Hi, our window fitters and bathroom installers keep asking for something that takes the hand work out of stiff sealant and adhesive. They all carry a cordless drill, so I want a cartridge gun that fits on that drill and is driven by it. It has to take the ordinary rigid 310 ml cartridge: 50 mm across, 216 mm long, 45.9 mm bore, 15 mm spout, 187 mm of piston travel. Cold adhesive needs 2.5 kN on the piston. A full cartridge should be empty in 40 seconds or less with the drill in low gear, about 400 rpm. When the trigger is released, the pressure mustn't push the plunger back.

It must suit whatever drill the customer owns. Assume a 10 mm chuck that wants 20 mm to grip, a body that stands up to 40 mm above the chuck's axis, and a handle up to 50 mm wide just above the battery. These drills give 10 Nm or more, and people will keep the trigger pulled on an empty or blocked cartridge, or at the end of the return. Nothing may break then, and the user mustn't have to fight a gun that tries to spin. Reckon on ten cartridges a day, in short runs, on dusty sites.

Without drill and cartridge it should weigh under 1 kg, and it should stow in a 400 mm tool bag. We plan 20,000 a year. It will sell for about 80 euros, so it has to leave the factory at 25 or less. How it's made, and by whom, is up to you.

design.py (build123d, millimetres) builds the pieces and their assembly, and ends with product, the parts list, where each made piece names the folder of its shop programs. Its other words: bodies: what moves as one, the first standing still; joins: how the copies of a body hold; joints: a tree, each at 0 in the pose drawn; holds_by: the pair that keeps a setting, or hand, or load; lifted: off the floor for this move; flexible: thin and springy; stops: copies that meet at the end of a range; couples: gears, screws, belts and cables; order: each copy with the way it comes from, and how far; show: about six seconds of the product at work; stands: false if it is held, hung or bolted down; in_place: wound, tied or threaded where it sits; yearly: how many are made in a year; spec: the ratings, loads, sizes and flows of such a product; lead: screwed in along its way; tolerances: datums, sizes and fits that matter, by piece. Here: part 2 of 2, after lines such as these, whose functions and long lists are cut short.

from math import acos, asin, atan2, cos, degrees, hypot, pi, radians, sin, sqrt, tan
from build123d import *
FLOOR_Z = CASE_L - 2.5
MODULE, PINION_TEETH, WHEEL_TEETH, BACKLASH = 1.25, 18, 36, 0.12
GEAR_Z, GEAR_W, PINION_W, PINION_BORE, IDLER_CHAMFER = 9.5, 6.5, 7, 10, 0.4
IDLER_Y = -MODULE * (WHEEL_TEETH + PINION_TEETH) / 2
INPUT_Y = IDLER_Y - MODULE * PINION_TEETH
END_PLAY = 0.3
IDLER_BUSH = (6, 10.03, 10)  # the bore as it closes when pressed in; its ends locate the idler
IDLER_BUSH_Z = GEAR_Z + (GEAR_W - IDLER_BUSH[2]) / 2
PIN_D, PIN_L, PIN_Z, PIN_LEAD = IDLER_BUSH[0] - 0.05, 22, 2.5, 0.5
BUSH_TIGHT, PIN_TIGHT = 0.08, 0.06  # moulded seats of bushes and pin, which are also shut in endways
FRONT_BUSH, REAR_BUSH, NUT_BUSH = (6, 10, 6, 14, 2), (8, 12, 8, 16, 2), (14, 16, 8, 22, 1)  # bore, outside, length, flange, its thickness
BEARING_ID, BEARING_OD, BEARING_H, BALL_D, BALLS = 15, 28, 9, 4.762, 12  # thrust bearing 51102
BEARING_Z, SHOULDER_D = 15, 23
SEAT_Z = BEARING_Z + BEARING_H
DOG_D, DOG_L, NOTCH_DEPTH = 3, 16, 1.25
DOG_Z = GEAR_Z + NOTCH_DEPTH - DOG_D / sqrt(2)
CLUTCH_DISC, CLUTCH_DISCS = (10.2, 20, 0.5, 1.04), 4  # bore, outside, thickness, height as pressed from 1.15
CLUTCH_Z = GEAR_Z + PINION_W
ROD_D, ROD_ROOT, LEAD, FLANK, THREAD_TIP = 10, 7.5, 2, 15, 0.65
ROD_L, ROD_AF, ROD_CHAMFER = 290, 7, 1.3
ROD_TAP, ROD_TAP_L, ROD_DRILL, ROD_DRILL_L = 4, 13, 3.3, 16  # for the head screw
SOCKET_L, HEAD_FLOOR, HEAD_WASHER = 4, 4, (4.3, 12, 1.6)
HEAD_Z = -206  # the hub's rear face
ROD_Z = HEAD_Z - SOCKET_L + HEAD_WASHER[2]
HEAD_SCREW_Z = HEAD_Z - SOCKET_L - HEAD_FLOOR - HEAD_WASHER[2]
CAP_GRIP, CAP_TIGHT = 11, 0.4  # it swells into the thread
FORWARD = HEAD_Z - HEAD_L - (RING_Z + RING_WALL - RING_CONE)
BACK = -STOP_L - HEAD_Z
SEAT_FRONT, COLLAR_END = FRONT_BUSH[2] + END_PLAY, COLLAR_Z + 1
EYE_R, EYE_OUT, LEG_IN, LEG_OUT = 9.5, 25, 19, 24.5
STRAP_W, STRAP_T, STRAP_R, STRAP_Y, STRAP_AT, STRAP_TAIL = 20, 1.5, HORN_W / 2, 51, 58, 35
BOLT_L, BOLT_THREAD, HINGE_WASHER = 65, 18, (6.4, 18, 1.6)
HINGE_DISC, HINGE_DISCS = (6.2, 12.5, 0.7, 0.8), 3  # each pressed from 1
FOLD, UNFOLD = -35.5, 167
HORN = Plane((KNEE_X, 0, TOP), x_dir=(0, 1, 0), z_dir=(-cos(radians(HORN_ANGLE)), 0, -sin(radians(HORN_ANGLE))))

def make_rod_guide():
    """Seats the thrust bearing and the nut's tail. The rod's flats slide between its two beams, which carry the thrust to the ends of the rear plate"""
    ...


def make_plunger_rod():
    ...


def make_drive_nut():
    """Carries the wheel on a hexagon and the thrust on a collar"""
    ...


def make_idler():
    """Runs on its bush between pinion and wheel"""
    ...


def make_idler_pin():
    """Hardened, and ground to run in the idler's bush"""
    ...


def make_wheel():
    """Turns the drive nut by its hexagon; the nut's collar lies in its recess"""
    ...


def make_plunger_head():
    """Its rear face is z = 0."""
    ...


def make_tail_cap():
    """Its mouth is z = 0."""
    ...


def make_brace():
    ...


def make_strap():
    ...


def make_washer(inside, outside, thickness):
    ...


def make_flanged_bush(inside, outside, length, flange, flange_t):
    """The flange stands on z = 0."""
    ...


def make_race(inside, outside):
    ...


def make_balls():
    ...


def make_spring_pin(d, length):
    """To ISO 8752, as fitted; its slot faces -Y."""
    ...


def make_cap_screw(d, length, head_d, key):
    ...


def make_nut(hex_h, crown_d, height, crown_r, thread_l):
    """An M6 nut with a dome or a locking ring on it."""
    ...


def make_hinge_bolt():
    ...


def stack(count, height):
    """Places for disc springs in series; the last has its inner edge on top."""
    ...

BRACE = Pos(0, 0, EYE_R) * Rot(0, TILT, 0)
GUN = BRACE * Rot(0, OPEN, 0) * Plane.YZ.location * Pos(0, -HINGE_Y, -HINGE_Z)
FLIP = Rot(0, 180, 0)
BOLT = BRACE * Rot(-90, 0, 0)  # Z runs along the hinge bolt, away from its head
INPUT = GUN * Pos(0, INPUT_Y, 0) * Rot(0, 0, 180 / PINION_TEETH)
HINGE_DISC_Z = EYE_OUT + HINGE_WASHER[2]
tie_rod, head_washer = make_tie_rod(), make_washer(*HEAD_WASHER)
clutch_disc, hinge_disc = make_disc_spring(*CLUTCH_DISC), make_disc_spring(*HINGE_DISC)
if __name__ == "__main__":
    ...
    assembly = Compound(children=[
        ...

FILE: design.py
        INPUT * Pos(0, 0, DOG_Z) * Rot(90, 0, 0) * Pos(0, 0, DOG_L / 2) * make_spring_pin(DOG_D, DOG_L),  # Clutch pin-1
        *[INPUT * Pos(0, 0, CLUTCH_Z) * place * clutch_disc for place in stack(CLUTCH_DISCS, CLUTCH_DISC[3])],  # Clutch spring
        INPUT * Pos(0, 0, SEAT_FRONT - END_PLAY - FRONT_BUSH[4]) * make_flanged_bush(*FRONT_BUSH),  # Front bush-1

        INPUT * Pos(0, 0, COLLAR_END + END_PLAY + REAR_BUSH[4]) * FLIP * make_flanged_bush(*REAR_BUSH),  # Rear bush-1
        GUN * Pos(0, IDLER_Y, GEAR_Z) * make_idler(),  # Idler-1
        GUN * Pos(0, IDLER_Y, IDLER_BUSH_Z) * make_washer(*IDLER_BUSH),  # Idler bush-1
        GUN * Pos(0, IDLER_Y, PIN_Z) * make_idler_pin(),  # Idler pin-1
        GUN * make_drive_nut(),  # Drive nut-1
        GUN * Pos(0, 0, GEAR_Z - END_PLAY - NUT_BUSH[4]) * make_flanged_bush(*NUT_BUSH),  # Nut bush-1
        GUN * Pos(0, 0, GEAR_Z) * make_wheel(),  # Wheel-1
        GUN * make_rod_guide(),  # Rod guide-1
        GUN * Pos(0, 0, BEARING_Z) * make_race(BEARING_ID, BEARING_OD - 0.2),  # Bearing shaft washer-1
        GUN * Pos(0, 0, BEARING_Z + BEARING_H / 2) * make_balls(),  # Bearing balls-1
        GUN * Pos(0, 0, SEAT_Z) * FLIP * make_race(BEARING_ID + 1, BEARING_OD),  # Bearing housing washer-1
        GUN * Pos(0, 0, ROD_Z) * make_plunger_rod(),  # Plunger rod-1
        GUN * Pos(0, 0, HEAD_Z) * make_plunger_head(),  # Plunger head-1
        *[GUN * Pos(0, 0, z) * head_washer for z in (HEAD_Z - SOCKET_L, HEAD_SCREW_Z)],  # Head washer
        GUN * Pos(0, 0, HEAD_SCREW_Z) * FLIP * make_cap_screw(ROD_TAP, 16, 7, 3),  # Head screw, thread lock-1
        GUN * Pos(0, 0, ROD_Z + ROD_L - CAP_GRIP) * make_tail_cap(),  # Tail cap-1
        BRACE * make_brace(),  # Brace-1
        BRACE * HORN.offset(STRAP_AT).location * make_strap(),  # Strap-1
        BOLT * Pos(0, 0, -EYE_OUT) * FLIP * make_hinge_bolt(),  # Hinge bolt-1
        BOLT * Pos(0, 0, EYE_OUT) * make_washer(*HINGE_WASHER),  # Hinge washer-1
        *[BOLT * Pos(0, 0, HINGE_DISC_Z) * place * hinge_disc for place in stack(HINGE_DISCS, HINGE_DISC[3])],  # Disc spring
        BOLT * Pos(0, 0, HINGE_DISC_Z + HINGE_DISCS * HINGE_DISC[3]) * make_nut(5.2, 9.4, 7, 1, 7),  # Hinge nut-1
    ])


def at(x, y, z):
    return list((GUN * Pos(x, y, z)).position)


def way(frame, x, y, z):
    return list((frame * Pos(x, y, z)).position - frame.position)


FRONT, REAR = way(GUN, 0, 0, -1), way(GUN, 0, 0, 1)
BLACK = {"material": "PA6-GF30", "finish": "#2b2e32 plastic"}
BEARING = {"bought": "thrust ball bearing 51102, 15 x 28 x 9", "material": "bearing steel 100Cr6", "finish": "ground steel"}
BRONZE = {"material": "sintered bronze SINT-A50, oil-soaked", "finish": "bronze, brass-coloured"}
SPRING = {"material": "spring steel 51CrV4", "finish": "phosphated, dark grey"}
ZINC = {"material": "zinc steel", "finish": "zinc steel"}
RATIO = PINION_TEETH / WHEEL_TEETH
PER_MM = 360 / (LEAD * RATIO)  # degrees of the drill
CLUTCH_SPRINGS = [f"Clutch spring-{i + 1}" for i in range(CLUTCH_DISCS)]
HINGE_SPRINGS = [f"Disc spring-{i + 1}" for i in range(HINGE_DISCS)]

product = {
    "name": "Drill-driven cartridge gun",
    "yearly": 20000,
    "pieces": {
        "Gear housing": {"folder": "gear_housing", **BLACK},
        "Bearing wall": {"folder": "bearing_wall", **BLACK},
        "Cradle": {"folder": "cradle", **BLACK},
        "Front ring": {"folder": "front_ring", **BLACK},
        "Plunger head": {"folder": "plunger_head", **BLACK},
        "Brace": {"folder": "brace", **BLACK},
        "Tail cap": {"folder": "tail_cap", "material": "TPE", "finish": "#2b2e32 plastic"},
        "Strap": {"folder": "strap", "material": "fabric", "finish": "black fabric", "flexible": True},  # double-sided hook-and-loop tape
        "Front plate": {"folder": "front_plate", "material": "steel C45", "finish": "zinc steel"},
        "Rear plate": {"folder": "rear_plate", "material": "steel C45", "finish": "zinc steel"},
        "Tie rod": {"folder": "tie_rod", "material": "bolt steel 23MnB4", "finish": "zinc steel"},  # class 10.9
        "Input shaft": {"folder": "input_shaft", "material": "bolt steel 23MnB4", "finish": "zinc steel"},
        "Pinion": {"folder": "pinion", "material": "alloy steel 42CrMo4", "finish": "steel"},  # hardened for the clutch
        "Idler": {"folder": "idler", "material": "alloy steel 42CrMo4", "finish": "steel"},  # cut from quenched and tempered bar; gears, clutch, guide and thread run in lithium grease
        "Idler pin": {"folder": "idler_pin", "material": "case-hardening steel 16MnCr5", "finish": "ground steel"},
        "Rod guide": {"folder": "rod_guide", "material": "alloy steel 42CrMo4", "finish": "steel"},
        "Wheel": {"folder": "wheel", "material": "alloy steel 42CrMo4", "finish": "steel"},
        "Drive nut": {"folder": "drive_nut", "material": "phosphor bronze", "finish": "bronze"},
        "Plunger rod": {"folder": "plunger_rod", "material": "steel C45", "finish": "blackened steel"},
        "Cap nut, thread lock": {"bought": "DIN1587 M6", "finish": "zinc steel"},
        "Housing screw": {"bought": "TAPPING 3.5x16", "finish": "zinc steel"},
        "Head screw, thread lock": {"bought": "ISO4762 M4x16"},  # class 8.8: 7 kN, against 1.3 to 2 kN at the return stop
        "Head washer": {"bought": "heavy washer DIN 7349 M4, 12 x 1.6, 200 HV, zinc steel", **ZINC, "grams": 1.2},
        "Clutch pin": {"bought": "slotted spring pin ISO 8752 3 x 16, heavy duty, 6.32 kN", "material": "spring steel", "finish": "oiled spring steel", "grams": 0.5},  # its slot faces away from the notch
        "Clutch spring": {"bought": "disc spring DIN 2093 C, 20 x 10.2 x 0.5, 254 N", **SPRING, "grams": 0.9},
        "Nut bush": {"bought": "flanged plain bush 14 x 16 x 8, flange 22, plastic", "material": "filled pa6 with solid lubricant", "finish": "dark grey plastic", "grams": 0.8},
        "Idler bush": {"bought": "sintered bronze bush 6 x 10 x 10", **BRONZE, "grams": 3.3},
        "Front bush": {"bought": "flanged sintered bush 6 x 10 x 6, flange 14 x 2", **BRONZE, "grams": 3},
        "Rear bush": {"bought": "flanged sintered bush 8 x 12 x 8, flange 16 x 2", **BRONZE, "grams": 4.5},
        "Bearing shaft washer": {**BEARING, "grams": 9.1},
        "Bearing balls": {**BEARING, "grams": 6},
        "Bearing housing washer": {**BEARING, "grams": 8.9},
        "Hinge bolt": {"bought": "carriage bolt M6 x 65, DIN 603, class 4.6, zinc plated", **ZINC, "grams": 15,
                       "threads": [{"male": True, "d": 6, "pitch": 1, "from": [0, 0, -BOLT_L], "to": [0, 0, BOLT_THREAD - BOLT_L]}]},
        "Hinge washer": {"bought": "large or penny washer ISO7093 M6, 18 x 1.6, zinc steel", **ZINC, "grams": 2.8},
        "Disc spring": {"bought": "disc spring DIN 2093 A, 12.5 x 6.2 x 0.7, 660 N", **SPRING, "grams": 0.5},
        "Hinge nut": {"bought": "ISO7040 M6", "finish": "zinc steel"},
    },
    "bodies": {
        "gun": ["Gear housing-1"],
        "input": ["Input shaft-1", "Clutch pin-1", "Pinion-1", *CLUTCH_SPRINGS],
        "idler": ["Idler-1", "Idler bush-1"],
        "nut": ["Drive nut-1", "Wheel-1", "Bearing shaft washer-1"],
        "cage": ["Bearing balls-1"],
        "plunger": ["Plunger rod-1", "Plunger head-1", "Head washer-1", "Head washer-2", "Head screw, thread lock-1", "Tail cap-1"],
        "brace": ["Brace-1", "Strap-1", "Hinge bolt-1", "Hinge washer-1", *HINGE_SPRINGS, "Hinge nut-1"],
    },
    "joins": [
        ["Clutch pin-1", "Input shaft-1", "press"],
        ["Idler bush-1", "Idler-1", "press"],
        ["Bearing shaft washer-1", "Drive nut-1", "press"],  # only a light bearing seat, and the thrust keeps it on the collar
        ["Idler pin-1", "Gear housing-1", "press"],
        ["Rear bush-1", "Gear housing-1", "press"],
        ["Front bush-1", "Bearing wall-1", "press"],
        ["Nut bush-1", "Bearing wall-1", "press"],
        ["Tail cap-1", "Plunger rod-1", "press"],
        ["Strap-1", "Brace-1", "sew"],  # its end goes through the slot of the far fork end, and is box-stitched to itself
    ],
    "joints": [
        {"name": "drill", "type": "hinge", "on": "gun", "moves": "input", "at": at(0, INPUT_Y, GEAR_Z), "axis": FRONT, "range": [-BACK * PER_MM, FORWARD * PER_MM]},
        {"name": "idler", "type": "hinge", "on": "gun", "moves": "idler", "at": at(0, IDLER_Y, GEAR_Z), "axis": FRONT},
        {"name": "nut", "type": "hinge", "on": "gun", "moves": "nut", "at": at(0, 0, GEAR_Z), "axis": FRONT},
        {"name": "cage", "type": "hinge", "on": "gun", "moves": "cage", "at": at(0, 0, BEARING_Z + BEARING_H / 2), "axis": FRONT},
        {"name": "feed", "type": "slide", "on": "gun", "moves": "plunger", "at": at(0, 0, FLOOR_Z), "axis": FRONT, "range": [-BACK, FORWARD]},
        {"name": "swing", "type": "hinge", "on": "gun", "moves": "brace", "at": [0, 0, EYE_R], "axis": [0, -1, 0], "range": [FOLD, UNFOLD],
         "holds_by": ["Brace-1", "Gear housing-1"], "lifted": True},  # the disc springs press the eyes on the lug with 600 N
    ],
    "couples": [
        {"follows": "idler", "drive": "drill", "ratio": -1, "between": ["Idler-1", "Pinion-1"]},
        {"follows": "nut", "drive": "idler", "ratio": -RATIO, "between": ["Wheel-1", "Idler-1"]},
        {"follows": "feed", "drive": "nut", "ratio": LEAD / 360, "left": True, "between": ["Plunger rod-1", "Drive nut-1"]},
    ],
    "stops": [
        {"joint": "feed", "at": FORWARD, "between": ["Plunger head-1", "Front ring-1"]},
        {"joint": "feed", "at": -BACK, "between": ["Plunger head-1", "Bearing wall-1"]},
        {"joint": "swing", "at": FOLD, "between": ["Brace-1", "Tie rod-1"]},
        {"joint": "swing", "at": UNFOLD, "between": ["Brace-1", "Gear housing-1"]},
    ],

    "order": [
        {"put": ["Gear housing-1"]},
        {"put": ["Rear bush-1", "Idler pin-1", "Rod guide-1"], "from": FRONT, "travel": 40},
        {"put": ["Bearing housing washer-1", "Bearing balls-1"], "from": FRONT, "travel": 30},
        {"group": "nut", "steps": [{"put": ["Drive nut-1"]},
                                   {"put": ["Bearing shaft washer-1"], "from": REAR, "travel": 15},  # the bearing is separable: pressed on alone, with the nut's collar on the anvil
                                   {"put": ["Wheel-1"], "from": FRONT, "travel": 25},
                                   {"put": ["Plunger rod-1"], "from": FRONT, "travel": 92, "lead": -LEAD, "at": at(0, 0, 0)}]},
        {"put": ["@nut"], "from": FRONT, "travel": 95},
        {"group": "input", "steps": [{"put": ["Input shaft-1"]}, *({"put": [disc], "from": FRONT, "travel": 25} for disc in CLUTCH_SPRINGS[::-1]),
                                     {"put": ["Pinion-1"], "from": FRONT, "travel": 20},
                                     {"put": ["Clutch pin-1"], "from": way(INPUT, 0, 1, 0), "travel": 25}]},  # along the notch, while a fixture presses the pinion back
        {"put": ["@input"], "from": FRONT, "travel": 65},
        {"group": "idler", "steps": [{"put": ["Idler-1"]}, {"put": ["Idler bush-1"], "from": FRONT, "travel": 15}]},
        {"put": ["@idler"], "from": FRONT, "travel": 25},
        {"group": "wall", "steps": [{"put": ["Bearing wall-1"]}, {"put": ["Front bush-1", "Nut bush-1"], "from": REAR, "travel": 15}]},
        {"put": ["@wall"], "from": FRONT, "travel": 225},
        {"put": ["Housing screw-1", "Housing screw-2"], "from": FRONT, "travel": 25},
        {"put": ["Head washer-1"], "from": FRONT, "travel": 10},
        {"put": ["Plunger head-1"], "from": FRONT, "travel": 10},
        {"put": ["Head washer-2"], "from": FRONT, "travel": 10},
        {"put": ["Head screw, thread lock-1"], "from": FRONT, "travel": 25},
        {"put": ["Rear plate-1"], "from": REAR, "travel": 55},
        {"put": ["Tail cap-1"], "from": REAR, "travel": 15},
        {"put": ["Cradle-1"], "from": FRONT, "travel": 230},
        {"put": ["Front ring-1"], "from": FRONT, "travel": 15},
        {"put": ["Front plate-1"], "from": FRONT, "travel": 15},
        {"put": ["Tie rod-1", "Tie rod-2"], "from": FRONT, "travel": 310},
        {"put": ["Cap nut, thread lock-1", "Cap nut, thread lock-2"], "from": FRONT, "travel": 15},
        {"put": ["Cap nut, thread lock-3", "Cap nut, thread lock-4"], "from": REAR, "travel": 15},  # to 0.5 Nm: more bows the cradle
        {"put": ["Brace-1"], "from": way(GUN, 0, -1, 0), "travel": 40},
        {"put": ["Hinge bolt-1"], "from": [0, -1, 0], "travel": 70},
        {"put": ["Hinge washer-1"], "from": [0, 1, 0], "travel": 20},
        *({"put": [disc], "from": [0, 1, 0], "travel": 20} for disc in HINGE_SPRINGS),
        {"put": ["Hinge nut-1"], "from": [0, 1, 0], "travel": 20},
        {"put": ["Strap-1"], "in_place": "threaded"},
    ],
    "show": [
        {"move": {"swing": 105}, "seconds": 1.2},
        {"move": {"drill": -BACK * PER_MM}, "seconds": 1.8, "steady": True},
        {"move": {"drill": (FORWARD - 10) * PER_MM}, "seconds": 3, "steady": True},
    ],
    "stands": False,  # at work it is carried on the drill and in the other hand
    "tolerances": {
        "Gear housing": {"features": [{"at": [0, IDLER_Y, 21], "d": PIN_D - PIN_TIGHT, "size": [-0.04, 0.04]},
                                      {"at": [0, INPUT_Y, 27], "d": REAR_BUSH[1] - BUSH_TIGHT, "size": [-0.05, 0.05]}]},
        "Bearing wall": {"features": [{"at": [0, INPUT_Y, 3], "d": FRONT_BUSH[1] - BUSH_TIGHT, "size": [-0.05, 0.05]}]},
    },
    "spec": {
        "grams": 750,
        "rpm": 400,
        # The rated thrust takes 1.5 of the drill's 10 Nm; in a stall the slip clutch holds it to 2.6 to 3.7 kN, and the frame bears 7 kN
        "work": [{"drive": "drill", "by": "motor", "out": "feed", "travel": 187, "newtons": 2500, "rated": 10000}],
        "loads": [{"joint": "feed", "newtons": 2940}],
    },
}
